Subject: Camera quadcopter for our school catalogue

Hello,

We sell teaching equipment to schools and colleges from a catalogue. Media and geography departments keep asking for an aircraft that films and takes survey pictures. Please design a 350 mm camera quadcopter (rotor to rotor, corner to corner) with a three-axis gimbal. We expect to sell 1,500 a year, at a middle price.

It carries the action camera the schools already own: 59 x 41 x 21 mm, 74 g, lens on the large face. Pupils must be able to take it out without tools. Their chargers suit three-cell lithium polymer packs, 11.1 V.

With the camera aboard we want ten minutes of hover in still air, a mass of no more than 1.35 kg and full thrust of at least twice the weight. It should hold its place outdoors by itself. It flies in dry weather only. Pupils must be able to tell front from back in the air.

The camera should look straight down in the hover and 30° above the horizon, turn 100° to either side, and keep the horizon level when the aircraft banks 30°. Rotor shake must not show in the picture.

Landings will be rough: allow for 3 g on flat ground. Standing level, with the camera level, everything under the body should clear the ground by 10 mm. With the propellers off, it must fit a case measuring 350 x 350 x 260 mm inside.

Arms will get broken. A school technician should be able to change one with hand tools and no soldering.

We are a plastics and light-metal shop. We assemble by hand at benches, and we cannot machine carbon fibre.

Regards,
Product manager, teaching equipment

**Design reasoning**

**What the brief loads**

I estimate 1.13 kg without the camera and 1.20 kg with it, so the weight is 11.8 N.

- Hover: 11.8 / 4 = 3 N per rotor. Full thrust is 7 N per rotor.
- Landing at 3 g: 1.20 x 9.81 x 3 / 2 = 18 N up on each skid. A skid that touches at one end takes this 110 mm from its leg.
- Gimbal and camera hang on the body as about 0.255 kg.

**Main choices**

| Choice | Taken | Rejected | Why it loses |
|---|---|---|---|
| Propeller | 8 inch | 10 inch; 7 inch | Neighbouring rotors stand 247 mm apart, so 254 mm discs overlap. 7 inch needs 203/178 = 1.14 times the hover power: 18.5 A for ten minutes is 3.1 Ah, more than the pack holds |
| Camera place | under the centre, on tall legs | ahead of the nose | With 0.255 kg hung 110 mm forward, the 0.225 kg pack must move 125 mm aft, far out of the body |
| Arm | flat oval tube, 14 x 8 x 1 | round 8 mm tube | The 4.4 mm screw boss in a 6 mm bore leaves no way for three 1.8 mm motor wires |
| Gimbal drive | direct brushless motors | geared servos | Half a degree of gear play is about 10 pixels in a 1,920 pixel picture that spans 90° |
| Camera support | from one side | yoke on both sides | The bearings carry the overhang, so a second limb is only mass |

**Lift and ten minutes**

Four 203 mm discs have 0.129 m² of area. Ideal hover power is 11.8^1.5 / √(2 x 1.225 x 0.129) = 72 W. At 40 % overall efficiency that is 180 W, or 16 A at 11.1 V. Ten minutes take 2.7 Ah, and the gimbal 0.1 Ah, from a 3 Ah pack. That leaves little.

Each 2212 motor is rated at 15 A and has a 20 A speed controller. Together they draw 60 A at full throttle, exactly the main plug's rating, so full throttle is for bursts. The chassis sides are open to cool the controllers, which dry weather allows.

**Arms that come off whole**

At the tube's inner screw hole, thrust gives 7 N x 110 mm = 770 N mm on 56 mm³: 14 MPa, against about 600 MPa for the tube. Wires set its size, not strength. A moulded plug in each end takes the cross screw's thread and keeps it off the wires. A strut ties the pod to the arm's foot, and two pegs clock each arm on the belly plate.

Front pods, struts, propellers and skid tips are red. Colour is hard to see against a bright sky, so two white lamps on the flight board's front edge shine out through a window in the nose and the visor's pane.

**Legs for rough landings**

The legs lean at 46°, which puts the skids 97 mm outside the leg sockets. The moment is 18 x 97 = 1,750 N mm. An 8.5 x 6.5 tube has 39.7 mm³, so it sees 44 MPa. At its screw hole, 6 mm further in, 23 mm³ is left: nominally at most 18 x 103 / 23 = 81 MPa, against about 600 MPa.

The belly plate is slotted for the legs. At the outer socket screws, 19.8 mm of width is left. Even without help from the socket, 18 x 98.5 / (19.8 x 2² / 6) = 134 MPa, half the yield of 6061-T6. A 1.5 mm plate would see 239 MPa, too near it.

**Keeping rotor shake out of the picture**

Thrust goes with speed squared, so the rotors hover at 9,500 x √(3/7), about 6,200 rpm or 103 Hz. The gimbal hangs on six hollow rubber dampers, estimated at 0.8 to 2.6 N/mm each. It bounces at √(6k/0.255)/2π = 22 to 39 Hz, and at 100 Hz some 5 to 18 % of the shake passes. A foam disc stops upward rebound after 1.2 mm; two slack ties catch the gimbal if a damper tears.

**Three equal gimbal joints**

| Axis | Mass moved | Torque for 5 mm off balance | Motor, rated / peak |
|---|---|---|---|
| Yaw, tilted 30° | 215 g | 5.3 mN m | 25 / 45 mN m |
| Roll | 163 g | 8.0 mN m | 25 / 45 mN m |
| Pitch | 110 g | 5.4 mN m | 25 / 45 mN m |

Masses and motor torque are estimates. One motor design serves all three joints: 4,500 motors a year. Two 684 bearings sit with their middles 6.3 mm apart. Roll is the worst: 4.8 N at 3 g, 33 mm ahead of the front bearing, puts about 30 N on it, small for this size.

A five-wire bus, 1.4 mm thick, runs through the hollow shafts to a driver board at each joint. A lug in an arc groove stops each turn after 265°, so the bus cannot wind up. The motors take 3 x 0.7 = 2.1 A at peak, behind a 2.5 A fuse.

Two bolts with finger heads and a bar clamp the camera. The heads are only 6 mm across and would slip if smooth, so they are knurled.

**Pieces and how they are made**

| Pieces | Material | Process |
|---|---|---|
| Arm roots, plugs, struts, pods, chassis, centre frame, leg sockets, T-joints, propellers | PA6-GF30 | injection moulded |
| Canopy, yaw cap, arm and sensor covers | ABS | injection moulded |
| Visor frame and pane | PC | injection moulded |
| Skid tips; dampers | TPU; natural rubber | moulded |
| Belly plate; clamp bar | aluminium 6061-T6; 5052-H32 | laser-cut |
| Upper damper plate | phenolic laminate | routed |
| Motor bases and bells, yaw housing, propeller nuts | aluminium 6061-T6 | turned; bases and bells also milled |
| Yaw arm, roll arm, cradle | aluminium 6061-T6 | milled from extruded profile |
| Hollow shafts | stainless steel 420 | turned, hardened, ground |
| Knurled bolts | stainless steel 303 | turned, knurled |
| Circuit boards | FR4 | etched, reflowed |
| Pads and foam disc; channel covers | foam; PC film | die-cut |

At 1,500 sets a year moulds pay, most of all for pieces used four or eight times. They ask for draft, thin even walls, and 0.2 mm of play (0.1 mm in the leg clamps) with a lead-in where tubes enter rigid sockets. Carbon tubes are bought cut to length; the arm tubes and legs also come drilled. A 1.8 mm cross hole drilled through the socket once the leg is seated would fit closer, but you cannot machine carbon fibre. So the tube maker drills it, 2.5 mm wide as in the arm tubes. The leg clamp is tightened only after this screw is in; until then the leg can turn to meet it. Rotor motors, gimbal windings and magnets, speed controllers, pack, lamps, receiver, satellite and compass module, bearings and most fasteners are bought too.

**Assembly and repair**

Leg sockets, standoffs and legs go on the belly plate first, then four finished arms, centre frame, chassis, boards and canopy. The gimbal is built from the yaw arm outwards, with each bus length plugged in before its cover closes. It is then hung on its dampers. Camera, pack and propellers come last.

To change an arm, take off pack and canopy and unplug the motor. The upper damper plate hides the arm's lower screw, so the gimbal comes off first: unplug its leads, cut the two safety ties and pull it off its dampers. Then undo the plate's four nuts. Take out the arm's screw and the four chassis screws, and lift the chassis until the pegs clear. On the right side the aerial ties are cut as well. The spare arm must come complete with motor and plug, because the plug cannot pass through the arm tube.

**Check against the brief**

| Target | Verdict |
|---|---|
| 350 mm diagonal | Met: 2 x 175 mm |
| Case 350 x 350 x 260 | Met: 283 x 316 x 231 |
| 1.35 kg with camera | To be weighed with guards; the estimate of 1.20 kg leaves 0.15 kg for them and any larger pack |
| Thrust twice the weight | To be tested with guards: 28 / 11.8 = 2.4 without them, 28 / 13.2 = 2.1 at 1.35 kg |
| Ten minutes' hover | To be tested; about 0.2 Ah left, before guards, but the flight board lands at 10.2 V, perhaps before the ten minutes are up. If time falls short, the pack must grow |
| 11.1 V packs | Met: three cells |
| Camera 59 x 41 x 21 | Met: a 41.3 mm pocket, open at one end, and a bar across the front |
| Straight down, 30° up | Met with the body level: 90° down, 45° up. Open in wind: no spare travel downwards if the nose tips up, so the pitch range must be widened |
| 100° to either side | Met: 120° and 135° |
| Level horizon at 30° bank | Met: 45° each way |
| No visible shake | To be tested |
| 3 g landing | Legs and belly plate met by calculation when level; leg sockets and dampers to be tested; landing on one skid end open |
| 10 mm ground clearance | Not shown: 13 mm under the clamp bolts, less 1 to 2 mm as dampers, legs and belly plate give, and 1 mm as the legs tilt in their sockets' play. That leaves 10 to 11 mm, with nothing to spare for tolerances. The legs must be longer |
| Camera out without tools | To be tested: the bolts turn by finger, at knurled heads 6 mm across |
| Front from back | Not shown: colour and two white lamps ahead; distance to be tested, with brighter lamps if it is too short |
| Holds its place | To be tested |
| Arm change without soldering | Met with a complete spare arm, but slow |
| No machining of carbon fibre | Met: the tubes come cut and drilled |
| Middle price | Not costed; parts, moulds and bench time must be priced before release |

Points still open:

- A landing on one skid end twists the leg clamp with 18 x 110 x cos 46° = 1,375 N mm. Only friction holds it, so the skid may turn and need straightening. A key or cross screw must lock the leg in its T-joint.
- Rolled beyond about 30° on the ground, the camera touches the floor. The longer legs must clear its full 45°.
- The gimbal's encoder magnets turn 107 mm and more below the compass; I estimate up to 7° of heading error. Test place-holding with the gimbal turning; if the aircraft wanders, the compass must move further away.
- Turned sideways, the camera has a leg in its picture; tilted up, it may see the propellers. Please tell me whether such pictures will do; if not, the legs must fold and upward pictures must be cropped.

Risks I do not accept:

- Nothing in series can cut the pack in flight, and there is no stop button: the sticks disarm the rotors and the plug cuts them. So a switch on the radio is set to stop them at once. It lets the aircraft fall, so its lever locks and must be pulled out before it moves.
- The model has no propeller guards: this need is missed. Removable ones must be added; this pack hovers at most 1.20 x (2.9 / 2.7)^(2/3) = 1.26 kg for ten minutes, so guards above 0.06 kg, or 15 g a rotor, need a larger one. Three things have to be worked out together: a hoop stiff enough to stay off the blades when it is pushed, its fixing to the pod, and the pack.

The guards hold up the release until they are made and tested. The stop switch, the longer, locked legs and the wider pitch range must be tested before it too.

design.py (build123d, millimetres) builds the pieces and their assembly, and ends with product, the parts list, where each made piece names the folder of its shop programs. Its other words: bodies: what moves as one, the first standing still; joins: how the copies of a body hold; joints: a tree, each at 0 in the pose drawn; cables: drawn only; order: each copy with the way it comes from, and how far; show: about six seconds of the product at work; yearly: how many are made in a year; spec: the ratings, loads, sizes and flows of such a product; drives: what moves each axis; tools: tool points with their payload; balances: it walks, flies, swims or balances. Part 1 of 3:

FILE: design.py
"""350 mm camera quadcopter with a three-axis brushless gimbal. x points to the nose, y to the left."""

import functools
import math

from build123d import *


# ---- Airframe: heights above the floor
DECK = 134  # top of the belly plate
POD_Z = 180  # the rotor motors' seat
RIM_Z = 187  # the canopy's rim
ROTOR_R = 175
ARM_ANGLES = (45, 315, 135, 225)  # front left, front right, rear left, rear right
PROP_ANGLES = (-43, 39, 25, -47)
PILOT, CLEARANCE = 1.8, 2.5  # for 2.2 mm tapping screws
TUBE_PLAY, LEAD_IN = 0.2, 0.5  # tubes and struts in their moulded sockets
INSERT_D, INSERT_L = 4, 4  # M3 heat-set insert

# ---- Arm root, tube and strut: radius from the body's axis, height above the deck
DIHEDRAL = 6
ARM_START = (45, 39.2)  # where the arm's axis meets the chassis
ARM_W, ARM_H, TUBE_WALL = 14, 8, 1
ARM_SEAT, ARM_L = 3, 109
ARM_PINS = (20, 105.5)  # cross screws, along the arm's axis
PLUG_L, PLUG_HEAD, PLUG_BOSS, PLUG_RIB, PLUG_PLAY = 21, 1, 4.4, 1.6, 0.1  # in each end of an arm tube
PLUG_FIN = (10.4, 0.9, 1.9)  # its width, underside and top
SOCKET_WALL = 2.2
ROOT_CURVE = [(47, 0), (51.5, 9), (55.5, 22), (58, 41), (57.4, 55), (56, 66)]
ROOT_BACK = [(41, 0), (47, 20), (48, 41), (47, 66)]
ROOT_H, ROOT_WALL = 64, 2
ROOT_SIDE = [(10, -3), (14.5, 17, 40), (17.5, 41, 40), (14.5, ROOT_H, 3)]
ROOT_WINDOWS = [[(-10.5, 51), (10.5, 51), (9.5, 60.5), (-9.5, 60.5)]] + [
    [(s * v, h) for v, h in window] for s in (1, -1) for window in ([(6.6, 9), (9, 9), (12, 23.5), (6.6, 23.5)], [(9, 30.5), (13, 30.5), (13.8, 36.5)])]
COLLAR_R = (56.3, 70)
FOOT_R, FOOT_T = 35, 2.5
PEGS, PEG_D, PEG_L = [(37.5, 6), (37.5, -6)], 2.4, 1.8  # they clock an arm on the belly plate
SHELF_H, SHELF_T = 29, 4
STRUT_W, STRUT_T, STRUT_DROP = 9, 4, 8.2
STRUT_HEEL, STRUT_KNEE, STRUT_BOW = 53, 68.5, 150

# ---- Motor pod, rotor motor and propeller: from the motor's seat
POD_D, POD_H, POD_FLOOR, POD_BAND = 35, 13.5, 2.8, 7.8
POD_MOUTH = 31
POD_WINDOW_X, CUP_D, CUP_DRAFT = 6, 28.6, 6.7
MOTOR_HOLES = [(r * math.cos(math.radians(a)), r * math.sin(math.radians(a))) for r, a in ((8, 45), (9.5, 135), (8, 225), (9.5, 315))]  # 16 x 19 pattern
MOTOR_D, MOTOR_FOOT, PROP_SEAT, PROP_BORE = 27.6, 3.5, 29.5, 5
HUB_D, HUB_H = 13, 8
BLADE_EDGE, BLADE_LEAD = 0.8, 0.42
BLADE = [(4, 8, 24, 4, 0), (12, 14, 30, 3.4, 0), (22, 20, 28, 2.6, 0.3), (36, 23.5, 23, 2.2, 0.7), (52, 23.5, 18, 1.9, 1.1),
         (68, 21, 15, 1.7, 1.4), (82, 17.5, 12.5, 1.4, 1.7), (93, 13, 11, 1.2, 1.9), (101.5, 6.5, 10, 1, 2)]  # radius, chord, angle, thickness, rise
NUT_SHAPE = [(7.2, 0), (7.2, 1.2), (5.5, 1.8), (4.7, 8.5), (3, 14.5), (2.1, 16.2), (0.9, 17.5)]
NUT_THREAD, NUT_DRILL, NUT_EYE = 9, 10.5, (1.5, 13.6)

# ---- Canopy and visor: from the rim
SHELL = 1.5
DOME_X, DOME = 1, (59.5, 49, 39)
DOME_CURVE = [(0.996, 0.12), (0.978, 0.36), (0.925, 0.6), (0.79, 0.8), (0.6, 0.92), (0.35, 0.985), (0, 1)]  # shares of width and height
DOME_STATIONS = (170, 158, 144, 128, 110, 90, 70, 52, 38, 26, 17)  # degrees round its oval plan
RIDGE = [(-68, 13, 14, 9.5, 25.5), (-44, 18, 29.5, 11.5, 35.2), (-20, 20, 37.6, 12.5, 40.7), (10, 20.5, 39, 13, 43.3), (34, 20.5, 36.5, 13, 42.3),
         (58, 20, 26.5, 13.5, 38.3)]  # x, shoulder's half width and height, crown's half width and height
NOSE_X, TAIL_X, TAIL_LEAN = 55.5, -64.5, 1.5
BROW = 3
SEAM = (41, 0.7, 0.4)  # across the ridge: x, width, depth
LATCH_Z = 3.5  # the screw in the canopy's tail
VISOR_SIDE = [(0, -39.5, 1), (18.3, -33, 1), (20.7, 26.5, 2), (13.7, 39.3, 2)]
VISOR_CURVE = [(-44, 68), (-25, 68), (-7, 67.5), (10, 66), (26, 63.3), (36, 60.3), (43, 57)]  # height, x
VISOR_CROWN, PANE_T, PANE_CHIN = 3.5, 1.2, -36.8
PANES = [[(3.5, 9.7), (17.2, 27), (12, 37)], [(4.9, -1.2), (13.4, -24), (16.4, 21), (4.7, 6.3)], [(0, -33.3), (11.3, -28.8), (3.2, -4.8)]]

# ---- Chassis and what it carries
CHASSIS_Z = DECK + SHELF_H
CHASSIS_FLAT, CHASSIS_H, CHASSIS_WALL = 42.4, 23, 2
STACK_PITCH, STACK_BOSS = 30.5, 6  # 30.5 square flight-stack pattern
BOARD_T, THIN_BOARD = 1.6, 1
POWER_BOARD, POWER_BOARD_X, FLIGHT_BOARD = (58, 42), -8, (60, 46)
LAMP_Y = (-6, -13)  # on the flight board's front edge, beside the gimbal's leads
STANDOFF_L = 18
POWER_Z = CHASSIS_Z + STACK_BOSS
FLIGHT_Z = POWER_Z + BOARD_T + STANDOFF_L
GPS_Z = FLIGHT_Z + BOARD_T + STANDOFF_L
ESC, ESC_Y = (26, 6, 14), (32, 26)  # on edge, for the front and the rear rotors
MR30, MR30_PITCH, MR30_NOSE = (6, 5, 11), 3.5, 5  # the rotor's plug, as it stands out of its speed controller
XT60, XT60_X, XT60_PITCH, XT60_GRIP = (16, 15.6, 8.2), -39.5, 7.2, 14  # the plug's grip stands out of the chassis
ESC_PADS, POWER_LINK, SATELLITE_LINK = ((3, 13.5), (9, 13.5)), (16, 0), (-21, 0)  # supply and ground; where leads join the boards
THROTTLE_X, RECEIVER_Y, GIMBAL_LEAD_Y = 6, 12, (7, 15)
BATTERY, BATTERY_X, PAD, PAD_X, PAD_T = (104, 35, 25), 1, (46, 30, 3), -9, 2
BATTERY_NOSE, BATTERY_TAIL = BATTERY_X + BATTERY[0] / 2, BATTERY_X - BATTERY[0] / 2
STOP_W, STOP_DROP = 10, 7  # the lip that the pack is pushed against
STRAP_W, STRAP_T, STRAP_X, STRAP_TOP = 20, 1.2, 64.1, 25

# ---- Belly plate, centre frame and landing gear
BELLY_D, BELLY_T, TAB_W, TAB_REACH = 84, 2, 35, 54
FORK_W, FORK_FROM = 10.4, 32
STRAP_SLOT_X, BATTERY_SLOT_X, SLOT_W = 19, -36, 2.4
STANDOFF_PITCH = (23, 58)
FRAME_T, FRAME_WINDOW, FRAME_DROP = 3, (44, 33), 9
FRAME_WAIST, TIE_X, TIE_GROOVE = 43, 7, (3.5, 1.2)  # the receiver's tie
RECEIVER, RECEIVER_X = (24, 42, 7.5), 11
LEG_D, SKID_D = 8.5, 7
LEG_BORE, LEG_CLAMP, SKID_SEAT, TIP_BORE = LEG_D + TUBE_PLAY, LEG_D + 0.1, SKID_D + TUBE_PLAY, SKID_D - 0.4
LEG_ANGLE, LEG_SWEEP = 46, 3.5
SKID_Y, SKID_Z, SKID_L = 142.5, 8, 204
KNEE_H, KNEE_R, NECK_D = 26, 10, 10.4
LEG_SEAT, LEG_L, LEG_PIN = 6, 148, 9
SLEEVE_D, SLEEVE_END = 11.6, 16
TEE_D, TEE_COLLAR, TEE_L = 10.2, (11.4, 13), 54
EAR_D, EAR_HEAD, EAR_L, SLIT = 4.6, 4.2, 9.8, 1  # the head's seat from the slit's middle, and the whole ear
SOCKET_HOLES = [(-4, 27.5), (4, 27.5), (-8, 44), (8, 44)]
SOCKET_ROOF, SOCKET_TOP, SOCKET_HEEL, SOCKET_FLANGE, SOCKET_PILOT = 6.3, 17.5, 4.2, 5.4, 5
RUNNER_D, RUNNER_Y, RUNNER_X, TIP_MOUTH = 6, 6, (-29, 7.5), 30.5

# ---- Gimbal mount
DAMPER_PITCH, DAMPER_D, DAMPER_GAP, EYE_D = 23, 12.6, 8.6, 7
DAMPER_WALL, DAMPER_BORE = 1.2, 4.8
ARROW = [(12, 0), (4, 3.5), (4, -3.5)]  # through the upper plate, toward the nose
UPPER_Z = DECK - BELLY_T - STANDOFF_L - BOARD_T
LOWER_Z = UPPER_Z - DAMPER_GAP - BOARD_T
YAW_RING_H = 5.7
LEAD_PLACES, BUS_START = ((19.5, 16), (-19.5, -16), (-19.5, -6)), (-19.5, 0)  # signal, supply and video sockets; the bus's socket
FOAM_D, FOAM_T = 30, 2  # a bump stop, 1.2 clear of the yaw cap

# ---- Gimbal motor, the same at all three joints: along its axis from the back of the red base
JOINT_D, BAND, BELL_GAP, BELL_END = 26.6, 4, 0.3, 12.7
SPIGOT_D, SPIGOT_L, WELL_D = 17, 5.8, 10
TUBE_D, TUBE_END = 11, 9.8
STOP_R, STOP_SLOT, LUG_END, LUG_ARC = 4.9, 1.5, 11.3, 24  # a lug on the base runs in an arc groove in the bell's roof
YAW_RANGE, OVERTRAVEL = (-120, 135), 5
BEARING = (4, 9, 4)  # 684
BEARING_Z = (-0.5, TUBE_END - BEARING[2])
COIL_D, COIL_FLOOR = 18.4, 2.8
STATOR_D, STACK = 22, 5
MAGNET_D, BELL_ROOF = 25, 10.3
BELL_HUB_D, BELL_HUB_H = 9, 1
SHAFT_BORE, SHAFT_HEAD, SHAFT_TAIL = 2.5, (5.6, 12.5, 13.1), -4.6
ENCODER = (6, BEARING[0], 1)  # ring magnet, bonded flush with the shaft's tail; small, as it turns under the compass
BUSH_D, BUSH_BORE, BUSH_PROUD = 2.6, 1.8, 0.3  # lines the shaft and the driver board's hole
WAVE_T, CLIP_T, CLIP_GROOVE = 0.6, 0.4, (3.8, 0.5)
JOURNAL_D = BEARING[0] - 0.01  # the inner rings slide on it, so that the wave spring can preload them
CASE_SCREW_R, BELL_SCREW_R, BOARD_SCREW_R, PHASE_R = 10.8, 7, 6.8, 7
DRIVER_D, DRIVER_FACE, BUS_IN, BUS_OUT = 23, -SPIGOT_L - THIN_BOARD, (-7.6, -4.2), (-7.6, 4.2)
PHASE_PADS = (-9.7, 1.5)  # x and pitch
BOND = 0.04  # play in a bonded seat

# ---- Gimbal arms, covers and cradle
ROLL_Z, PITCH_X = 40, 14.5
HEAD_R, HEAD_TAIL, NECK_W = 14.2, 33, 20
HEAD_T, HEAD_FLOOR, HEAD_WALL = 8.8, 1.5, 1.2
COVER_TOP, COVER_WALL = 13.5, 1.3
CASE_SEAT, CASE_HEAD_ROOM, CASE_POST_R, CAP_SLEEVE_D = -HEAD_T, 4, 3, 3.2  # the case screws bear on metal: an arm's head, or sleeves in the yaw cap
BUS_SOCKET, BUS_SOCKET_X, BUS_GRIP = (6.5, 8.2, 3.8), -24.5, 2.5  # in each head's tail
COVER_BOSSES = [(-18, 6.5), (-18, -6.5)]
PITCH_Y = -35  # back of the pitch motor's base
BAR_T = 4.5
ROLL_X = PITCH_X - HEAD_TAIL - BELL_END  # back of the roll motor's base
YAW_Z = LOWER_Z - YAW_RING_H
YAW_PLATE_T = 4
HUB_SEAT = BELL_HUB_D + 0.1
BELL_SINK, SINK_D, COUNTERBORE_D = 4, 5, 4.3  # from a bell's face to its screws' heads; the room for them
YAW_SLOPE = [(-13.5, 0), (-39.4, -5)]  # the yaw arm's top, from the bell's face
YAW_STEPS = [(0, -15, 2.8), (-15, -23, 4.6), (-23, -35.5, 6.4)]  # its wire channel: from, to, depth
CHANNEL_W, CHANNEL_DEPTH, WIRE_DROP = 3, 2.8, 13.5
DROP_BUSH, DROP_BUSH_DEPTH = (3.1, 2.3, 5.5), 6.5  # lines the way down into the yaw arm's head
FILM, FILM_R = (26, 7, 0.3), 1.5
ROLL_CHANNEL, HUB_CHANNEL = (0, PITCH_Y - 2.7, CHANNEL_DEPTH), (0, -14, CHANNEL_DEPTH)
CAMERA, CAMERA_Y, CAMERA_PLAY = (21, 59, 41), -16, 0.3
TRAY_T, TRAY_LIP, TRAY_END, TRAY_FRONT, TRAY_BOSS = 1.6, 1.8, 21, -2.5, 1.4
TRAY_HUB_D, LUG_D, LUG_L = 24, 5.6, 5
CLAMP_Y, BOLT_PITCH, CLAMP_T = 12, 48, 2
BOLT_D, BOLT_L, BOLT_THREAD, BOLT_HOLE = 2, 19, 6, 2.3
BOLT_HEAD, BOLT_NECK, BOLT_DIMPLE = (6, 4.5), (4, 2), (2, 0.6)
GYRO_BOARD, GYRO_HOLES, GYRO_BOSS_D, GYRO_BUS = (28, 24), (-9, 11), 5, (-5.5, 7.3)

UP = (Align.CENTER, Align.CENTER, Align.MIN)
DOWN = (Align.CENTER, Align.CENTER, Align.MAX)
CUT, KEEP = Mode.SUBTRACT, Mode.INTERSECT


def sin(angle):
    return math.sin(math.radians(angle))


def cos(angle):
    return math.cos(math.radians(angle))


def tan(angle):
    return math.tan(math.radians(angle))


def circle_of(radius, angles):
    return [(radius * cos(a), radius * sin(a)) for a in angles]


def grid(dx, dy):
    return [(sx * dx / 2, sy * dy / 2) for sx in (1, -1) for sy in (1, -1)]


def both_sides(half):
    """The corners of an outline that is symmetric about its second axis."""
    return list(half) + [(-p[0], *p[1:]) for p in reversed(half) if p[0]]


def outline(plane, corners, radius=0, grow=0):
    """A polygon on a plane; a corner's third number is its own radius."""
    with BuildSketch(plane) as sketch:
        Polygon(*[p[:2] for p in corners], align=None)
        for p in corners:
            if r := (p[2] if len(p) > 2 else radius):
                fillet(sketch.vertices().sort_by_distance((p[0], p[1], 0))[0], r)
        if grow:
            offset(amount=grow)
    return sketch.sketch


def oval(plane, width, height):
    with BuildSketch(plane) as sketch:
        SlotOverall(width, height)
    return sketch.sketch


def turn(corners, mode=Mode.ADD):
    """Revolves a half section (radius, z) about Z."""
    revolve(outline(Plane.XZ, corners), Axis.Z, mode=mode)


def bore(at, along, d, depth):
    with Locations(Plane(at, z_dir=along)):
        Cylinder(d / 2, depth, align=UP, mode=CUT)


def drill(at, along, d, depth):
    """A blind hole that ends in the drill's point."""
    bore(at, along, d, depth)
    with Locations(Plane(at, z_dir=along).offset(depth)):
        Cone(d / 2, 0, d / 2 / tan(59), align=UP, mode=CUT)


def funnel(at, along, d, small):
    """A 90 degree countersink or lead-in, d across at the face."""
    with Locations(Plane(at, z_dir=along)):
        Cone(d / 2, small / 2, (d - small) / 2, align=UP, mode=CUT)


def flare(plane, width, height):
    """The lead-in of an oval socket, which widens from the plane on."""
    with BuildPart() as mouth:
        loft([oval(plane.offset(z), width + z, height + z) for z in (-1, 2)], ruled=True)
    return mouth.part


# ---- Places that several pieces share
ARM = Plane((ARM_START[0], 0, ARM_START[1]), x_dir=(0, 1, 0), z_dir=(cos(DIHEDRAL), 0, sin(DIHEDRAL)))  # z runs out along the arm
POD_ARM = Plane(ARM.origin - Vector(ROTOR_R, 0, POD_Z - DECK), x_dir=ARM.x_dir, z_dir=ARM.z_dir)
STRUT_SEAT = STRUT_DROP + STRUT_T / 2 + SOCKET_WALL  # from the arm's axis to the pod's underside
LEG_WAY = Vector(0, -cos(LEG_ANGLE), sin(LEG_ANGLE))
LEG = Plane((0, 0, KNEE_H), x_dir=(1, 0, 0), z_dir=LEG_WAY)  # in the T-joint; its y points up and outward
LEG_TO_DECK = (DECK - SKID_Z - KNEE_H) / sin(LEG_ANGLE)
SOCKET_LEG = Plane((0, SKID_Y - LEG_TO_DECK * cos(LEG_ANGLE), 0), x_dir=(1, 0, 0), z_dir=LEG_WAY)
LEG_TURNS = [Rot(0, 0, side) * Pos(0, SOCKET_LEG.origin.Y) * Rot(0, 0, toe) * Pos(0, -SOCKET_LEG.origin.Y) for side, toe in ((0, LEG_SWEEP), (180, -LEG_SWEEP))]  # both skids toe out
LEG_EAR = LEG.from_local_coords((0, -(LEG_D + EAR_D) / 2, SLEEVE_END - 3.5))
SLEEVE_MOUTH = LEG.from_local_coords((0, 0, SLEEVE_END))
CLAMP_SCREW = LEG_EAR + Vector(EAR_HEAD, 0, 0)
FOOT_HOLES = circle_of(FOOT_R, ARM_ANGLES)
PEG_HOLES = [tuple((Rot(0, 0, angle) * Pos(x, y)).position)[:2] for angle in ARM_ANGLES for x, y in PEGS]
STACK_HOLES = grid(STACK_PITCH, STACK_PITCH)
STANDOFF_HOLES = grid(*STANDOFF_PITCH)
DAMPER_HOLES = [(k * DAMPER_PITCH, s * STANDOFF_PITCH[1] / 2) for s in (1, -1) for k in (1, 0, -1)]
CASE_HOLES = circle_of(CASE_SCREW_R, (0, 120, 240))
BELL_HOLES = circle_of(BELL_SCREW_R, (0, 120, 240))
BOARD_HOLES = circle_of(BOARD_SCREW_R, (90, 270))
TRAY_FLOOR = -CAMERA[0] / 2
TRAY_BACK = TRAY_FLOOR - TRAY_T
TRAY_SIDE = CAMERA_Y - TRAY_LIP
TRAY_H = CAMERA[2] + CAMERA_PLAY
HUB_Y = PITCH_Y + BELL_END


# ---- Arms
def arm_height(radius):
    return ARM_START[1] + (radius - ARM_START[0]) * tan(DIHEDRAL)


def root_round(wall=0):
    """The barrel that the arm roots' outer faces lie on."""
    with BuildPart() as barrel:
        with BuildSketch(Plane.XZ):
            with BuildLine():
                curve = Spline(*[(r - wall, h) for r, h in ROOT_CURVE])
                Polyline(curve @ 1, (0, ROOT_CURVE[-1][1]), (0, 0), curve @ 0)
            make_face()
        revolve(axis=Axis.Z)
    return barrel.part


def root_body(wall=0):
    with BuildPart() as body:
        extrude(outline(Plane.YZ.offset(FOOT_R), both_sides(ROOT_SIDE), grow=-wall), 30, taper=1)
        add(root_round(wall), mode=KEEP)
    return body.part


def tube_socket(seat, way, wall):
    """The room for an arm tube on one side of a plane, and the way for the motor wires through the wall behind it."""
    with BuildPart() as room:
        extrude(oval(seat, ARM_W + TUBE_PLAY, ARM_H + TUBE_PLAY), way * 80)
        extrude(oval(seat, ARM_W - 2 * TUBE_WALL, ARM_H - 2 * TUBE_WALL), -way * wall)
    return room.part


SOCKET_SPLIT = arm_height(sum(COLLAR_R) / 2 - 4)


def make_arm_root(drilled=True):
    with BuildPart() as root:
        add(root_body())
        add(root_body(ROOT_WALL), mode=CUT)
        extrude(outline(Plane.XZ, [(0, 0), *ROOT_BACK, (0, ROOT_CURVE[-1][1])]), 30, both=True, mode=CUT)
        with BuildPart():  # foot and shelf, drafted but where the chassis sits
            shelf = SHELF_H - SHELF_T
            for half, reach, side in ((9.5, 41.5, [(29, 0), (61, 0), (61, FOOT_T + 0.17), (29, FOOT_T - 0.15)]),
                                      (15, 49, [(29, shelf + 0.1), (61, shelf - 0.45), (61, SHELF_H + 0.3), (ARM_START[0] - 0.5, SHELF_H), (29, SHELF_H)])):
                with BuildPart():
                    extrude(outline(Plane.XZ, side), 20, both=True)
                    extrude(outline(Plane.XY, [(30, -5, 4), (reach, -half), (60, -half), (60, half), (reach, half), (30, 5, 4)]), ROOT_H, mode=KEEP)
            add(root_round(ROOT_WALL / 2), mode=KEEP)
        seat = ARM_H / 2 + SOCKET_WALL
        rings = ((ARM_START[0], 18.4, 11, 1.4), (COLLAR_R[0], 22, 14.8, 0), (COLLAR_R[1], 18.4, 12.5, 0))  # radius, width, height, lift of the underside
        loft([oval(Plane((r, 0, arm_height(r) - seat / cos(DIHEDRAL) + lift + h / 2), (0, 1, 0), (1, 0, 0)), w, h) for r, w, h, lift in rings], ruled=True)
        for window in ROOT_WINDOWS:
            extrude(outline(Plane.YZ.offset(62), window, 0.8), -16, taper=1, mode=CUT)
        extrude(outline(Plane.YZ.offset(62), both_sides([(STRUT_W / 2 + 0.5, FOOT_T), (STRUT_W / 2 + 0.5, 23.5)]), 1), -19, mode=CUT)  # the strut's slot
        add(tube_socket(ARM.offset(ARM_SEAT), 1, 3.6), mode=CUT)
        with BuildPart(mode=CUT):  # the tube's stop is open below, for the core that forms the socket's floor
            extrude(oval(ARM.offset(ARM_SEAT), ARM_W + TUBE_PLAY, ARM_H + TUBE_PLAY), -4)
            split(bisect_by=Plane.XY.offset(SOCKET_SPLIT), keep=Keep.BOTTOM)
        add(flare(ARM.offset(COLLAR_R[1] - ARM_START[0] - 2 * LEAD_IN), ARM_W + TUBE_PLAY, ARM_H + TUBE_PLAY), mode=CUT)
        with Locations(*PEGS):
            Cylinder(PEG_D / 2, PEG_L, align=DOWN)
        chamfer(root.edges().group_by(Axis.Z)[0], 0.4)
        bore((FOOT_R, 0, 0), (0, 0, 1), 3.4, FOOT_T)
        bore((FOOT_R, 0, SHELF_H), (0, 0, -1), INSERT_D, SHELF_T + 1)
        if drilled:
            bore(ARM.from_local_coords((0, -seat - 1, ARM_PINS[0])), ARM.y_dir, CLEARANCE, seat)
    return root.part


PLUG_PINS = (ARM_SEAT + ARM_L - ARM_PINS[1], ARM_PINS[0] - ARM_SEAT)  # from its head, so that one plug suits both ends


def make_tube_plug():
    """Takes a cross screw's thread and keeps it from the motor wires, which pass on both sides under the fin; its head stops on the tube's end."""
    (wide, under, top), half = PLUG_FIN, (ARM_H - PLUG_PLAY) / 2 - TUBE_WALL
    with BuildPart() as plug:
        with BuildSketch(Plane.XZ.offset(-under)) as spine:
            with Locations((0, PLUG_HEAD / 2)):
                Rectangle(PLUG_RIB, PLUG_L - PLUG_HEAD / 2, align=(Align.CENTER, Align.MIN))
            with Locations(*[(0, z) for z in PLUG_PINS]):
                Circle(PLUG_BOSS / 2)
        extrude(spine.sketch, half + under, taper=1)
        extrude(spine.sketch, under - half)
        extrude(outline(Plane.YZ, both_sides([(half, 0), (half, PLUG_L - 1.5), (half - LEAD_IN, PLUG_L)])), wide, both=True, mode=KEEP)
        extrude(outline(Plane.XZ.offset(-under), both_sides([(wide / 2, PLUG_HEAD), (wide / 2, PLUG_L - 1.5), (wide / 2 - 2 * LEAD_IN, PLUG_L)])), under - top)
        extrude(outline(Plane.XY, both_sides([(PLUG_RIB - 0.2, -ARM_H / 2), (PLUG_RIB, under), (PLUG_RIB - 0.2, ARM_H / 2)])), PLUG_HEAD)
        for z in PLUG_PINS:
            bore((0, -ARM_H / 2, z), (0, 1, 0), PILOT, ARM_H)
    return plug.part


def strut_line():
    on_tenon = lambda s: (lambda p: (p.X, p.Z))(ARM.from_local_coords((0, -STRUT_DROP, s)))
    heel = FOOT_T + STRUT_T / 2
    with BuildLine(Plane.XZ) as line:
        FilletPolyline((FOOT_R - 4.5, heel), (STRUT_HEEL, heel), on_tenon(STRUT_KNEE), on_tenon(ARM_SEAT + ARM_L - 1), radius=(14, STRUT_BOW))
    return line.wire()


def make_strut(drilled=True):
    with BuildPart() as strut:
        path = strut_line()
        sweep(oval(Plane((FOOT_R - 4.5, 0, FOOT_T + STRUT_T / 2), x_dir=(0, 1, 0), z_dir=(1, 0, 0)), STRUT_W, STRUT_T), path)
        with BuildPart(mode=CUT):  # the heel is round about its insert, clear of the pack
            with Locations((FOOT_R - 1, 0, 0)):
                Box(STRUT_W, 2 * STRUT_W, 2 * STRUT_W, align=(Align.MAX, Align.CENTER, Align.MIN))
            with Locations((FOOT_R, 0, 0)):
                Cylinder(STRUT_W / 2 + 0.2, 2 * STRUT_W, align=UP, mode=CUT)
        bore((FOOT_R, 0, FOOT_T), (0, 0, 1), INSERT_D, STRUT_T)
        if drilled:
            bore(ARM.from_local_coords((0, -STRUT_SEAT, ARM_PINS[1])), ARM.y_dir, CLEARANCE, 8)
    return strut.part


def pod_window(side):
    """A drafted plug through the cup's wall: ahead along the arm (0), or to the left (1) or right (-1)."""
    face = Plane((POD_WINDOW_X, side * 9, 0), x_dir=(-side, 0, 0), z_dir=(0, side, 0)) if side else Plane((12, 0, -0.4), x_dir=(0, 1, 0), z_dir=ARM.z_dir)
    with BuildPart() as plug:
        extrude(outline(face, both_sides([(3.1, 0.7), (4.6, 6.5)]), 1), 30, taper=-1)
    return plug.part


def pod_cup():
    """The room for the motor, and the holes in the floor for its shaft, its screws and air."""
    with BuildPart() as room:
        turn([(0, 0), (CUP_D / 2, 0, 0.6), (CUP_D / 2 + POD_H * tan(CUP_DRAFT), POD_H), (0, POD_H)])
        for holes, d in (([(0, 0)], 7), (MOTOR_HOLES, 3.1), (circle_of(10.3, (0, 90, 270)), 4.2)):
            with Locations(*holes):
                Cone(d / 2, d / 2 + POD_FLOOR * tan(CUP_DRAFT), POD_FLOOR, align=DOWN)
    return room.part


def pod_sockets():
    end = POD_ARM.offset(ARM_SEAT + ARM_L)
    with BuildPart() as room:
        add(tube_socket(end, -1, 6))
        extrude(oval(end.shift_origin(end.from_local_coords((0, -STRUT_DROP))), STRUT_W + TUBE_PLAY, STRUT_T + TUBE_PLAY), -80)
        for drop, wide, high in ((0, ARM_W, ARM_H), (STRUT_DROP, STRUT_W, STRUT_T)):
            inside = (ROTOR_R - POD_MOUTH - ARM_START[0] - drop * sin(DIHEDRAL)) / cos(DIHEDRAL) + 2 * LEAD_IN
            add(flare(Plane(POD_ARM.from_local_coords((0, -drop, inside)), x_dir=ARM.x_dir, z_dir=-ARM.z_dir), wide + TUBE_PLAY, high + TUBE_PLAY))
    return room.part.solids()


def make_motor_pod(drilled=True):
    r = POD_D / 2
    top, bottom = (lambda u, w=w: arm_height(ROTOR_R + u) - (POD_Z - DECK) + w / cos(DIHEDRAL) for w in (ARM_H / 2 + SOCKET_WALL, -STRUT_SEAT))
    with BuildPart() as pod:
        turn([(0, -POD_FLOOR), (r - 1.3, -POD_FLOOR, 2.5), (r - 0.3, POD_BAND - 0.6), (r, POD_BAND), (r - 0.15, POD_H, 0.6), (0, POD_H)])
        with BuildPart():  # the block that takes arm and strut
            extrude(outline(Plane.YZ.offset(-35), both_sides([(5.5, -9.5), (8, -4, 6), (9.5, POD_BAND), (8.4, 10.5, 3), (5, 12.5)])), 25)
            side = [(-POD_MOUTH + 0.3, bottom(-POD_MOUTH + 0.3)), (-17, bottom(-17)), (-11, -1.5), (-11, top(-11)), (0.1 - POD_MOUTH, top(0.1 - POD_MOUTH)), (-POD_MOUTH, POD_BAND)]
            extrude(outline(Plane.XZ, side), 12, both=True, mode=KEEP)
        add(pod_cup(), mode=CUT)
        add(pod_sockets(), mode=CUT)
        add([pod_window(side) for side in (0, 1, -1)], mode=CUT)
        if drilled:
            bore(POD_ARM.from_local_coords((0, -STRUT_SEAT - 1, ARM_PINS[1])), POD_ARM.y_dir, CLEARANCE, STRUT_SEAT)
    return pod.part


def blade_points(row, hand):
    """Trailing edge, middle and leading edge of a blade's camber line, as (y, z)."""
    _, chord, angle, _, rise = row
    return [(hand * t * chord * cos(angle), HUB_H / 2 + rise + t * chord * sin(angle) + camber * chord) for t, camber in ((BLADE_LEAD - 1, 0), (0, 0.04), (BLADE_LEAD, 0))]


def make_propeller(hand):
    """8 x 4.5 inch; hand 1 turns anticlockwise seen from above."""
    with BuildPart() as propeller:
        for row in BLADE:
            points, thick = blade_points(row, hand), (BLADE_EDGE, row[3], BLADE_EDGE)
            with BuildSketch(Plane.YZ.offset(row[0])):
                with BuildLine():
                    upper, lower = (ThreePointArc(*[(y, z + side * t / 2) for (y, z), t in zip(points, thick)]) for side in (1, -1))
                    Line(upper @ 0, lower @ 0)
                    Line(upper @ 1, lower @ 1)
                make_face()
        blade = loft()
        add(blade.rotate(Axis.Z, 180))
        Cylinder(HUB_D / 2, HUB_H, align=UP)
        bore((0, 0, 0), (0, 0, 1), PROP_BORE + 0.1, HUB_H)
    return propeller.part


def make_propeller_nut():
    with BuildPart() as nut:
        with BuildSketch(Plane.XZ):
            with BuildLine():
                Polyline(NUT_SHAPE[6], (0, NUT_SHAPE[6][1]), (0, 0), *NUT_SHAPE[:3])
                ThreePointArc(*NUT_SHAPE[2:5])
                ThreePointArc(*NUT_SHAPE[4:])
            make_face()
        revolve(axis=Axis.Z)
        drill((0, 0, 0), (0, 0, 1), PROP_BORE - 0.8, NUT_DRILL)
        bore((0, 0, 0), (0, 0, 1), PROP_BORE, NUT_THREAD)  # M5
        bore((0, -5, NUT_EYE[1]), (0, 1, 0), NUT_EYE[0], 10)  # for the tommy bar
    return nut.part


# ---- Canopy and visor
@functools.cache
def dome(wall):
    """Lofted from tail to nose; both its ends lie inside the ridge."""
    length, width, height = (size - wall for size in DOME)
    with BuildPart() as body:
        for angle in DOME_STATIONS:
            half, high = width * sin(angle), height * (1 - abs(cos(angle)) ** 3) ** (1 / 3)
            with BuildSketch(Plane.YZ.offset(DOME_X + length * cos(angle))):
                with BuildLine():
                    curve = Spline(*both_sides([(half * (1 + 0.12 / high), -4)] + [(half * r, high * h) for r, h in DOME_CURVE]))
                    Line(curve @ 1, curve @ 0)
                make_face()
        loft()
    return body.part


@functools.cache
def canopy_body(wall):
    """Dome and ridge, less a wall; it runs on below the rim."""
    with BuildPart() as body:
        for x, shoulder, shoulder_h, crown, crown_h in RIDGE:
            with BuildSketch(Plane.YZ.offset(x)):
                with BuildLine():
                    side = [(crown - wall / 3, crown_h - wall), (shoulder - wall, shoulder_h - wall * 0.6), (shoulder - wall + 1, -5)]
                    Polyline(*both_sides(side))
                    ThreePointArc(side[0], (0, crown_h - wall + 0.7), (-side[0][0], side[0][1]))
                make_face()
        loft()
        add(dome(wall))
        tail, nose = TAIL_X + wall, NOSE_X - wall
        extrude(outline(Plane.XZ, [(tail - 3 * tan(TAIL_LEAN), -3), (nose, -3), (nose - wall * 0.4, 50), (tail + 50 * tan(TAIL_LEAN), 50)]), 60, both=True, mode=KEEP)
    return body.part


def root_notch(angle, grow):
    """The arm root's outline, in the canopy."""
    side = [(v + 0.3, h - (RIM_Z - DECK), *r) for v, h, *r in ROOT_SIDE[2:]]
    with BuildPart() as notch:
        extrude(outline(Plane.YZ.rotated((0, 0, angle)).offset(FOOT_R), both_sides([side[0][:2], side[1]]), grow=grow), 30, taper=1)
    return notch.part


def light_window():
    with BuildPart() as window:
        extrude(outline(Plane.YZ.offset(NOSE_X - 5), both_sides([(16, -6), (14.5, 29, 3)])), 10)
    return window.part


def make_canopy():
    with BuildPart() as canopy:
        add(canopy_body(0))
        for angle in ARM_ANGLES:  # a raised brow round each arm root
            with BuildPart():
                add(root_notch(angle, BROW))
                add(dome(-1.2), mode=KEEP)
        split(bisect_by=Plane.XY)
        add(canopy_body(SHELL), mode=CUT)
        for angle in ARM_ANGLES:
            add(root_notch(angle, 0), mode=CUT)
        with BuildPart(mode=CUT):  # the seam behind the visor's hood
            with Locations((SEAM[0], 0, RIDGE[-1][2] + 8)):
                Box(SEAM[1], 2 * RIDGE[-1][1] - 3, 15, align=UP)
            add(canopy_body(SEAM[2]), mode=CUT)
        add(light_window(), mode=CUT)
        for s in (1, -1):  # lips that place the visor
            extrude(outline(Plane.YZ.offset(NOSE_X), [(s * 16.4, 3), (s * 17.9, 3), (s * 18.6, 20), (s * 17.1, 20)]), 1.5)
        bore((TAIL_X - 1, 0, LATCH_Z), (1, 0, 0), 2.4, 5)
    return canopy.part


@functools.cache
def visor_face(back):
    """All that lies behind the visor's bowed face, set back."""
    with BuildPart() as body:
        for z, x in VISOR_CURVE:
            with BuildSketch(Plane.XY.offset(z)):
                with BuildLine():
                    bow = ThreePointArc((x - back - VISOR_CROWN, -23), (x - back, 0), (x - back - VISOR_CROWN, 23))
                    Polyline(bow @ 1, (45, 23), (45, -23), bow @ 0)
                make_face()
        loft()
    return body.part


def visor_body(wall, back):
    with BuildPart() as body:
        extrude(outline(Plane.YZ.offset(NOSE_X), both_sides(VISOR_SIDE), grow=-min(wall, 0.9)) if wall < 0.9 else
                outline(Plane.YZ.offset(NOSE_X), [p[:2] for p in both_sides(VISOR_SIDE)], grow=-wall), 15, taper=1)
        add(visor_face(back), mode=KEEP)
    return body.part


def strap_notch():
    """Lets the strap in at the visor's chin."""
    with BuildPart() as notch:
        extrude(outline(Plane.XY.offset(-41), [(NOSE_X, -STRAP_W / 2 - 1), (STRAP_X + 0.8, -STRAP_W / 2 - 0.4), (STRAP_X + 0.8, STRAP_W / 2 + 0.4), (NOSE_X, STRAP_W / 2 + 1)]), 9)
    return notch.part


def make_visor_frame():
    with BuildPart() as frame:
        add(visor_body(0, 0))
        add(visor_body(SHELL, SHELL), mode=CUT)
        for pane in PANES:
            extrude(outline(Plane.YZ.offset(NOSE_X), both_sides(pane), 0.6), 15, mode=CUT)
        add(strap_notch(), mode=CUT)
    return frame.part


def make_visor_pane():
    with BuildPart() as pane:
        with BuildPart():
            add(visor_body(SHELL + 0.2, SHELL))
        for corners in PANES:
            with BuildPart():
                extrude(outline(Plane.YZ.offset(NOSE_X), both_sides(corners), 0.6, -0.1), 15)
                add(visor_face(-0.3), mode=KEEP)
        with BuildPart(mode=CUT):
            add(visor_face(SHELL + PANE_T))
            land = both_sides([(STRAP_W / 2 - 1, PANE_CHIN - 1), (STRAP_W / 2 - 1, STRAP_TOP - (RIM_Z - DECK))])  # the strap is bonded here
            extrude(outline(Plane.YZ.offset(STRAP_X + STRAP_T / 2), land), 2, mode=CUT)
        split(bisect_by=Plane.XY.offset(PANE_CHIN))
    return pane.part


# ---- Body
def chassis_plan(wall, z):
    diagonal = ARM_START[0] * math.sqrt(2) - CHASSIS_FLAT
    return outline(Plane.XY.offset(z), both_sides([(diagonal, -CHASSIS_FLAT), (CHASSIS_FLAT, -diagonal), (CHASSIS_FLAT, diagonal), (diagonal, CHASSIS_FLAT)]), 4, -wall)


LATCH_H = RIM_Z + LATCH_Z - CHASSIS_Z
LATCH_X = TAIL_X + SHELL + LATCH_Z * tan(TAIL_LEAN)


def chassis_openings():
    """Open sides that cool the speed controllers, and notches for the motor wires."""
    with BuildPart() as openings:
        for s in (1, -1):
            extrude(outline(Plane.XZ.offset(s * 38), both_sides([(16, CHASSIS_WALL + 1.5, 2), (17, CHASSIS_H + 1)])), s * 8)
        for angle in ARM_ANGLES:
            extrude(outline(Plane.YZ.rotated((0, 0, angle)).offset(41), both_sides([(6.8, 6.5, 2), (7.3, CHASSIS_H + 1)])), 6)
    return openings.part.solids()


def plug_window():
    """For the pack's plug, and below it for the strap's eye."""
    with BuildPart() as window:
        extrude(outline(Plane.YZ.offset(-38), both_sides([(STRAP_W / 2 + 1, CHASSIS_WALL), (STRAP_W / 2 + 1, 5), (9, 7), (9, 17, 1.5)])), -45)
    return window.part


def strap_slot(x):
    return oval(Plane((x, 0, 0), x_dir=(0, 1, 0), z_dir=(0, 0, 1)), STRAP_W + SLOT_W, SLOT_W)


def make_chassis():
    with BuildPart() as chassis:
        extrude(chassis_plan(0, CHASSIS_H), -CHASSIS_H, taper=1)
        with BuildPart():  # the fin that the canopy is screwed to
            for reach in (9, -4):
                extrude(outline(Plane.XY.offset(CHASSIS_H), [(LATCH_X - 0.1, -2.25), (1 - CHASSIS_FLAT, -2.25), (1 - CHASSIS_FLAT, 2.25), (LATCH_X - 0.1, 2.25)]), reach, taper=TAIL_LEAN)
        stop = [(CHASSIS_FLAT - 1, 0), (BATTERY_NOSE - 0.05, 0), (BATTERY_NOSE + 0.1, -STOP_DROP), (BATTERY_NOSE + 1.8, -STOP_DROP),
                (BATTERY_NOSE + 2.1, CHASSIS_WALL), (CHASSIS_FLAT - 1, CHASSIS_WALL + 0.6)]
        with BuildPart():  # the tongue whose lip stops the pack
            extrude(outline(Plane.XZ, stop), STOP_W, both=True)
            extrude(outline(Plane.YZ.offset(CHASSIS_FLAT - 1), both_sides([(STOP_W / 2 - 0.3, -STOP_DROP), (STOP_W / 2, CHASSIS_WALL + 1)])), 20, mode=KEEP)
        extrude(chassis_plan(CHASSIS_WALL, CHASSIS_H), CHASSIS_WALL - CHASSIS_H, taper=1, mode=CUT)
        extrude(strap_slot(BATTERY_SLOT_X), CHASSIS_WALL, mode=CUT)
        add([*chassis_openings(), plug_window()], mode=CUT)
        with BuildSketch(Plane.XY.offset(CHASSIS_WALL)):
            with Locations(*STACK_HOLES):
                Circle(4)
        extrude(amount=STACK_BOSS - CHASSIS_WALL, taper=2)
        for x, y in STACK_HOLES:
            bore((x, y, 0), (0, 0, 1), INSERT_D, STACK_BOSS)
        for x, y in FOOT_HOLES:
            bore((x, y, 0), (0, 0, 1), 3.4, CHASSIS_WALL)
        bore((LATCH_X - 1, 0, LATCH_H), (1, 0, 0), PILOT, 7.5)
    return chassis.part


def belly_holes():
    """(x, y, diameter)"""
    sockets = [(*tuple((side * Pos(x, y)).position)[:2], 2.4) for side in LEG_TURNS for x, y in SOCKET_HOLES]
    return [(x, y, 3.2) for x, y in FOOT_HOLES + STANDOFF_HOLES] + sockets


def make_belly_plate(drilled=True):
    with BuildPart() as plate:
        with BuildSketch() as plan:
            Circle(BELLY_D / 2)
            RectangleRounded(TAB_W, 2 * TAB_REACH, 6)
            fillet([v for v in plan.vertices() if abs(math.hypot(v.X, v.Y) - BELLY_D / 2) < 0.01 and abs(v.Y) > 20], 4)
            with GridLocations(1, 2 * FORK_FROM + 30, 1, 2):
                RectangleRounded(FORK_W, 30, 1.5, mode=CUT)
            add([strap_slot(x) for x in (STRAP_SLOT_X, BATTERY_SLOT_X)], mode=CUT)
            for x, y, d in belly_holes():
                with Locations((x, y)):
                    Circle(d / 2, mode=CUT)
        extrude(amount=BELLY_T)
        if drilled:
            for x, y in PEG_HOLES:
                bore((x, y, 0), (0, 0, 1), PEG_D + 0.1, BELLY_T)
    return plate.part


BRIDGE_X, BRIDGE_Z = (31, 35), (-5, -7.5)


def make_centre_frame():
    """Its top face lies on z = 0."""
    half = [(30, -19, 2), (30.5, -29, 3), (22, -31, 3), (15.5, -FRAME_WAIST / 2, 3)]
    with BuildPart() as frame:
        extrude(outline(Plane.XY, [*half[::-1], *[(x, -y, r) for x, y, r in half], *[(-x, -y, r) for x, y, r in half[::-1]], *[(-x, y, r) for x, y, r in half]]), -FRAME_T)
        extrude(outline(Plane.XY, both_sides([(FRAME_WINDOW[0] / 2, s * FRAME_WINDOW[1] / 2) for s in (-1, 1)]), 1.5), -FRAME_T, mode=CUT)
        for s in (1, -1):
            with BuildPart():  # fins that carry the receiver
                y = s * (FRAME_WINDOW[1] / 2 + 1.3)
                extrude(outline(Plane.XY.offset(-FRAME_T), [(-18, y - 1.1), (20, y - 1.1), (20, y + 1.1), (-18, y + 1.1)]), FRAME_T - FRAME_DROP, taper=2)
                extrude(outline(Plane.XZ, [(-17.5, -FRAME_T), (19.5, -FRAME_T), (18, -FRAME_DROP, 3), (-14, -FRAME_DROP, 4)]), 25, both=True, mode=KEEP)
            extrude(outline(Plane.XY, [(26, s * 11.5), (BRIDGE_X[1], s * 11.5), (BRIDGE_X[1], s * 14.5), (26, s * 15.5)]), BRIDGE_Z[1], taper=1)  # the bridge's posts
            extrude(outline(Plane.XZ.offset(s * 3), [(-28.5, -FRAME_T), (-24, -FRAME_T), (-24.3, -6.5), (-26, -6.5)]), s * 8, taper=0)  # hooks at the rear
        extrude(outline(Plane.XY.offset(BRIDGE_Z[0]), [(BRIDGE_X[0], -13), (BRIDGE_X[1] - 0.5, -13), (BRIDGE_X[1] - 0.5, 13), (BRIDGE_X[0], 13)]), BRIDGE_Z[1] - BRIDGE_Z[0])
        with Locations((TIE_X, 0)):
            Box(TIE_GROOVE[0], FRAME_WAIST + 2, TIE_GROOVE[1], align=DOWN, mode=CUT)
        for x, y in FOOT_HOLES:
            bore((x, y, 0), (0, 0, -1), 3.4, FRAME_T)
    return frame.part


# ---- Landing gear
SOCKET_END = SOCKET_LEG.from_local_coords((0, 0, LEG_SEAT + LEG_L - LEG_TO_DECK))
SOCKET_SCREW = SOCKET_LEG.from_local_coords((0, SOCKET_ROOF, LEG_PIN))


def make_leg_socket(drilled=True):
    toe = SOCKET_LEG.origin.Y + SOCKET_ROOF / sin(LEG_ANGLE)
    peak = SOCKET_LEG.from_local_coords((0, SOCKET_ROOF, SOCKET_TOP))
    heel = peak.Y - (peak.Z - SOCKET_HEEL) * tan(LEG_ANGLE)
    with BuildPart() as socket:
        extrude(outline(Plane.YZ, [(toe, 0), (peak.Y, peak.Z), (heel, SOCKET_HEEL), (heel, 0)]), 10.5, both=True)
        extrude(outline(Plane.XY, both_sides([(6.8, 20), (6.8, 33), (10.5, 40), (10.5, 56)])), 20, mode=KEEP)
        for s in (1, -1):
            with BuildPart(mode=CUT):  # cored out from both sides, round the leg's sleeve
                extrude(outline(Plane.YZ.offset(s * 1.5), [(toe - 8.8, SOCKET_FLANGE), (peak.Y, peak.Z - 3.2), (heel + 4.5, SOCKET_HEEL)], 0.6), s * 10, taper=-1)
                with Locations(SOCKET_LEG):
                    Cylinder(LEG_D / 2 + 2, 60, mode=CUT)
        bore(SOCKET_END, -LEG_WAY, LEG_BORE, 30)
        for z in (0, 2 * LEAD_IN):  # lead-in round the bore's slanted mouth
            with BuildSketch(Plane.XY.offset(z)):
                with Locations((0, SOCKET_LEG.origin.Y - z / tan(LEG_ANGLE))):
                    Ellipse(LEG_BORE / 2 + LEAD_IN - z, (LEG_BORE / 2 + LEAD_IN - z) / sin(LEG_ANGLE))
        loft(ruled=True, mode=CUT)
        if drilled:
            for x, y in SOCKET_HOLES:
                drill((x, y, 0), (0, 0, 1), PILOT, SOCKET_PILOT)
            bore(SOCKET_SCREW, -SOCKET_LEG.y_dir, PILOT, 14)
    return socket.part


KNEE_RUN = KNEE_R * tan((90 - LEG_ANGLE) / 2)


def neck_core():
    """The hollow of the T-joint's neck, open underneath."""
    with BuildPart() as core:
        loft([oval(Plane.XY.offset(z), length, width) for z, length, width in ((-6, 17, 6.4), (4, 15, 6.2), (11, 7.4, 6.1), (KNEE_H + 9, 6.6, 5.6))], ruled=True)
        split(bisect_by=Plane(LEG.from_local_coords((0, 2.7, 0)), z_dir=LEG.y_dir), keep=Keep.BOTTOM)
    return core.part


def clamp_slit():
    with BuildPart() as slit:
        with Locations(LEG.location * Pos(0, -7, SLEEVE_END - 2)):
            Box(SLIT, 10, 16)
    return slit.part


def make_t_joint(drilled=True):
    bend = KNEE_H - KNEE_RUN
    with BuildPart() as tee:
        for z, along, across in ((2, 12.5, 4.2), (6, 9, 4.7), (10, 6.6, 5.1), (15, 5.5, NECK_D / 2), (bend, NECK_D / 2 + 0.01, NECK_D / 2)):
            with BuildSketch(Plane.XY.offset(z)):
                Ellipse(along, across)
        loft()
        revolve(tee.faces().sort_by(Axis.Z)[-1], Axis((0, -KNEE_R, bend), (1, 0, 0)), 90 - LEG_ANGLE)
        with Locations(LEG.offset(KNEE_RUN)):
            Cone(NECK_D / 2 + 0.1, SLEEVE_D / 2, 2, align=UP)
        with Locations(LEG.offset(KNEE_RUN + 2)):
            Cylinder(SLEEVE_D / 2, SLEEVE_END - KNEE_RUN - 2, align=UP)
        collar, start = TEE_COLLAR[0] / 2, TEE_L / 2 - TEE_COLLAR[1]
        revolve(outline(Plane.XY, both_sides([(TEE_L / 2, 0), (TEE_L / 2, collar - 0.3, 0.5), (start + 1.5, collar), (start - 0.5, TEE_D / 2)])), Axis.X)
        y, z = LEG_EAR.Y, LEG_EAR.Z
        with BuildPart():  # the clamp's ear, drafted at its far end
            ear = [(y - EAR_D / 2, z - EAR_D / 2, 2.2), (y + 10, z - EAR_D / 2 - 0.3), (y + 4, z + EAR_D / 2 + 0.2), (y - EAR_D / 2, z + EAR_D / 2, 2.2)]
            extrude(outline(Plane.YZ.offset(EAR_HEAD), ear), EAR_L + 1, dir=(-1, 0, 0))
            split(bisect_by=Plane((EAR_HEAD - EAR_L, y, z), z_dir=(cos(1), sin(1), 0)))
        add(neck_core(), mode=CUT)
        bore((-TEE_L, 0, 0), (1, 0, 0), SKID_SEAT, 2 * TEE_L)
        for s in (1, -1):
            funnel((s * TEE_L / 2, 0, 0), (-s, 0, 0), SKID_SEAT + 2 * LEAD_IN, SKID_SEAT - 1)
        add(clamp_slit(), mode=CUT)
        if drilled:
            drill(SLEEVE_MOUTH, -LEG_WAY, LEG_CLAMP, SLEEVE_END - LEG_SEAT)
            funnel(SLEEVE_MOUTH, -LEG_WAY, LEG_CLAMP + 2 * LEAD_IN, LEG_CLAMP - 1)
            bore(CLAMP_SCREW, (-1, 0, 0), PILOT, EAR_L)
            bore(CLAMP_SCREW, (-1, 0, 0), 2.3, EAR_HEAD)
    return tee.part


RUNNER_Z = RUNNER_D / 2 - SKID_Z


def make_skid_tip():
    """The tube's end lies at the origin."""
    with BuildPart() as tip:
        extrude(outline(Plane.YZ.offset(-32), both_sides([(0, 14, 5.7), (8.3, RUNNER_Z), (7, RUNNER_Z - 1.5)])), 38)
        hoops = [(-30.3, RUNNER_Z - 2), (3.6, RUNNER_Z - 2), (3.8, RUNNER_Z), (3, 7.5, 4), (-6, 7.5, 2), (-6.6, -1.5, 1), (-23.4, -1.5, 1), (-24, 7.5, 2), (-30, 7.5, 2), (-TIP_MOUTH, RUNNER_Z)]
        extrude(outline(Plane.XZ, hoops), 10, both=True, mode=KEEP)
        for y in (RUNNER_Y, -RUNNER_Y):
            r = RUNNER_D / 2
            half = [(RUNNER_X[0] - r, y), (RUNNER_X[1] + r, y), (RUNNER_X[1] + r, y + r, r - 0.9), (RUNNER_X[0] - r, y + r, r - 0.9)]
            revolve(outline(Plane.XY.offset(RUNNER_Z), half), Axis((0, y, RUNNER_Z), (1, 0, 0)))
        bore((0, 0, 0), (-1, 0, 0), TIP_BORE, 35)
        funnel((-TIP_MOUTH, 0, 0), (1, 0, 0), TIP_BORE + 3 * LEAD_IN, TIP_BORE - 1)
    return tip.part


# ---- Gimbal mount
def make_upper_plate():
    with BuildPart() as plate:
        with BuildSketch() as plan:
            Rectangle(STANDOFF_PITCH[0] + 7, STANDOFF_PITCH[1])
            with Locations(*[(0, s * STANDOFF_PITCH[1] / 2) for s in (1, -1)]):
                Rectangle(2 * DAMPER_PITCH, 8)
            with Locations(*DAMPER_HOLES):
                Circle(6)
            fillet([v for v in plan.vertices() if abs(abs(v.Y) - STANDOFF_PITCH[1] / 2) < 4.1 and abs(v.X) < DAMPER_PITCH], 1.2)
            with Locations(*DAMPER_HOLES):
                Circle(EYE_D / 2, mode=CUT)
            with Locations(*STANDOFF_HOLES):
                Circle(1.6, mode=CUT)
            add(outline(Plane.XY, ARROW, 1.1), mode=CUT)
        extrude(amount=BOARD_T)
    return plate.part

def make_controller_board():
    """The lower damper plate."""
    with BuildPart() as plate:
        with BuildSketch() as plan:
            Rectangle(2 * DAMPER_PITCH, STANDOFF_PITCH[1] - 2)
            with Locations(*DAMPER_HOLES):
                Circle(6)
            fillet(plan.vertices(), 2)
            with Locations(*DAMPER_HOLES):
                Circle(EYE_D / 2, mode=CUT)
            with BuildSketch(mode=CUT) as window:  # the yaw driver board lies in here
                Circle(DRIVER_D / 2 + 0.8)
                with Locations(*CASE_HOLES):
                    Circle(2.1, mode=CUT)
                fillet(window.vertices(), 0.6)
            with Locations(*CASE_HOLES):
                Circle(1.1, mode=CUT)
            with Locations(*grid(16, 39)):
                Circle(1.5, mode=CUT)
        extrude(amount=BOARD_T)
    return plate.part


def make_damper():  # 35 Shore A, 0.8 to 2.6 N/mm as its lips grip: on six the gimbal and camera bounce at 20 to 40 Hz; the rotors hover at 100
    """Its middle lies at the origin."""
    h, lip, neck = DAMPER_GAP / 2, DAMPER_GAP / 2 + BOARD_T, DAMPER_BORE / 2
    shoulder = (3.9, h - 1)
    with BuildPart() as damper:
        with BuildSketch(Plane.XZ):
            with BuildLine():
                ThreePointArc((4.6, -h), (DAMPER_D / 2, 0), (4.6, h))
                ThreePointArc((shoulder[0], -shoulder[1]), (DAMPER_D / 2 - DAMPER_WALL, 0), shoulder)
                for s in (1, -1):
                    Polyline(*[(r, s * z) for r, z in ((4.6, h), (EYE_D / 2, h), (EYE_D / 2, lip), (5.5, lip), (5.2, lip + 1.2), (neck, lip + 1.2), (neck, h - 0.6), shoulder)])
            make_face()
        revolve(axis=Axis.Z)
    return damper.part


def make_foam_disc():
    with BuildPart() as disc:
        Cylinder(FOAM_D / 2, FOAM_T, align=UP)
    return disc.part


def make_battery_pad():
    with BuildPart() as pad:
        with BuildSketch():
            RectangleRounded(*PAD)
        extrude(amount=PAD_T)
    return pad.part


PILOT_BORE = SPIGOT_D + 0.1


def make_yaw_housing():
    with BuildPart() as ring:
        turn([(PILOT_BORE / 2, 0), (JOINT_D / 2, 0), (JOINT_D / 2, 0.3 - YAW_RING_H), (JOINT_D / 2 - 0.3, -YAW_RING_H), (PILOT_BORE / 2, -YAW_RING_H)])
        funnel((0, 0, 0), (0, 0, -1), PILOT_BORE + 0.6, PILOT_BORE)
        for x, y in CASE_HOLES:
            bore((x, y, 0), (0, 0, -1), 2.2, YAW_RING_H)
    return ring.part


CAP_RIM, CAP_TOP = -YAW_RING_H - BOARD_T, -12.7


def wire_notch(x=-HEAD_R - 1, rim=CAP_RIM, depth=-2.5):
    """Where the bus wires pass a cover's rim."""
    with BuildPart() as notch:
        extrude(outline(Plane.YZ.offset(x), both_sides([(1.8, rim), (1.5, rim + depth, 1)])), 3)
    return notch.part


def make_yaw_cap():
    with BuildPart() as cap:
        turn([(0, CAP_RIM), (HEAD_R + 0.3, CAP_RIM), (HEAD_R + 0.1, CAP_TOP, 1.2), (0, CAP_TOP)])
        with BuildPart(mode=CUT):
            turn([(0, CAP_RIM), (HEAD_R - 1, CAP_RIM), (HEAD_R - 1.2, CAP_TOP + COVER_WALL), (0, CAP_TOP + COVER_WALL)])
            screw_posts(CAP_RIM, CAP_TOP)
        for x, y in CASE_HOLES:
            bore((x, y, CAP_RIM), (0, 0, -1), CAP_SLEEVE_D - 0.04, CAP_RIM - CASE_SEAT)
        case_head_room()
        add(wire_notch(), mode=CUT)
    return cap.part


def screw_posts(rim, top):
    """Leaves a post for each case screw standing in a cover's room."""
    with Locations(*[(x, y, rim) for x, y in CASE_HOLES]):
        Cone(CASE_POST_R + 0.4, CASE_POST_R, rim - top, align=DOWN, mode=CUT)


def case_head_room():
    with Locations(*[(x, y, CASE_SEAT) for x, y in CASE_HOLES]):
        Cone(CASE_HEAD_ROOM / 2 + 0.08, CASE_HEAD_ROOM / 2, COVER_TOP + CASE_SEAT, align=DOWN, mode=CUT)


# ---- Gimbal motor
STATOR_SEAT, BEARING_SEAT, SHOULDER_D = TUBE_D - BOND, BEARING[1] - 0.01, BEARING[1] - 1.2
BASE_REAR = [(SPIGOT_D / 2 - 0.3, -SPIGOT_L), (SPIGOT_D / 2, 0.3 - SPIGOT_L), (SPIGOT_D / 2, 0), (JOINT_D / 2, 0), (JOINT_D / 2, BAND)]
REAR_SEAT = [(WELL_D / 2, -SPIGOT_L), (WELL_D / 2, BEARING_Z[0] - 0.5), (BEARING_SEAT / 2, BEARING_Z[0]), (BEARING_SEAT / 2, BEARING_Z[0] + BEARING[2]), (SHOULDER_D / 2, BEARING_Z[0] + BEARING[2])]
FRONT_SEAT = [(BEARING_SEAT / 2 + 0.2, LUG_END), (BEARING_SEAT / 2 + 0.2, TUBE_END), (BEARING_SEAT / 2, TUBE_END - 0.5), (BEARING_SEAT / 2, BEARING_Z[1]), (SHOULDER_D / 2, BEARING_Z[1])]
PHASE_HOLE, PHASE_BUSH = 1.6, (1.7, 1.1, SPIGOT_L + COIL_FLOOR)


GROOVE_ENDS = [angle + way * (OVERTRAVEL + LUG_ARC / 2) for angle, way in zip(YAW_RANGE, (-1, 1))]
GROOVE_END = LUG_END + 0.3


def stop_arc(z, start, end):
    """An arc slot on the stop's radius; the lug has the same round ends as its groove."""
    with BuildSketch(Plane.XY.offset(z)) as slot:
        with BuildLine(mode=Mode.PRIVATE) as path:
            CenterArc((0, 0), STOP_R, start, end - start)
        SlotArc(path.wire(), STOP_SLOT)
    return slot.sketch


def make_motor_base():
    with BuildPart() as base:
        turn([*BASE_REAR, (COIL_D / 2, BAND), (COIL_D / 2, COIL_FLOOR), (STATOR_SEAT / 2, COIL_FLOOR), (STATOR_SEAT / 2, LUG_END), *FRONT_SEAT, *REAR_SEAT[::-1]])
        with BuildPart(mode=CUT):  # of the tube's end only the stop's lug is left
            with Locations((0, 0, TUBE_END)):
                Cylinder(TUBE_D, LUG_END - TUBE_END, align=UP)
            extrude(stop_arc(TUBE_END, -LUG_ARC / 2, LUG_ARC / 2), LUG_END - TUBE_END, dir=(0, 0, 1), mode=CUT)
        for x, y in CASE_HOLES:
            bore((x, y, 0), (0, 0, 1), 2, BAND)  # M2
        for x, y in BOARD_HOLES:
            bore((x, y, -SPIGOT_L), (0, 0, 1), 2, SPIGOT_L + COIL_FLOOR)  # M2
        bore((-PHASE_R, 0, -SPIGOT_L), (0, 0, 1), PHASE_HOLE, SPIGOT_L + COIL_FLOOR)  # for the phase wires
    return base.part


BELL_BORE, BELL_RIM, BELL_BOSS_D, HEAD_ROOM_D = BEARING[0] - 0.03, BAND + BELL_GAP, 5.6, 6
HUB_END, MAGNET_END = BELL_END + BELL_HUB_H, BAND + STACK + 0.3
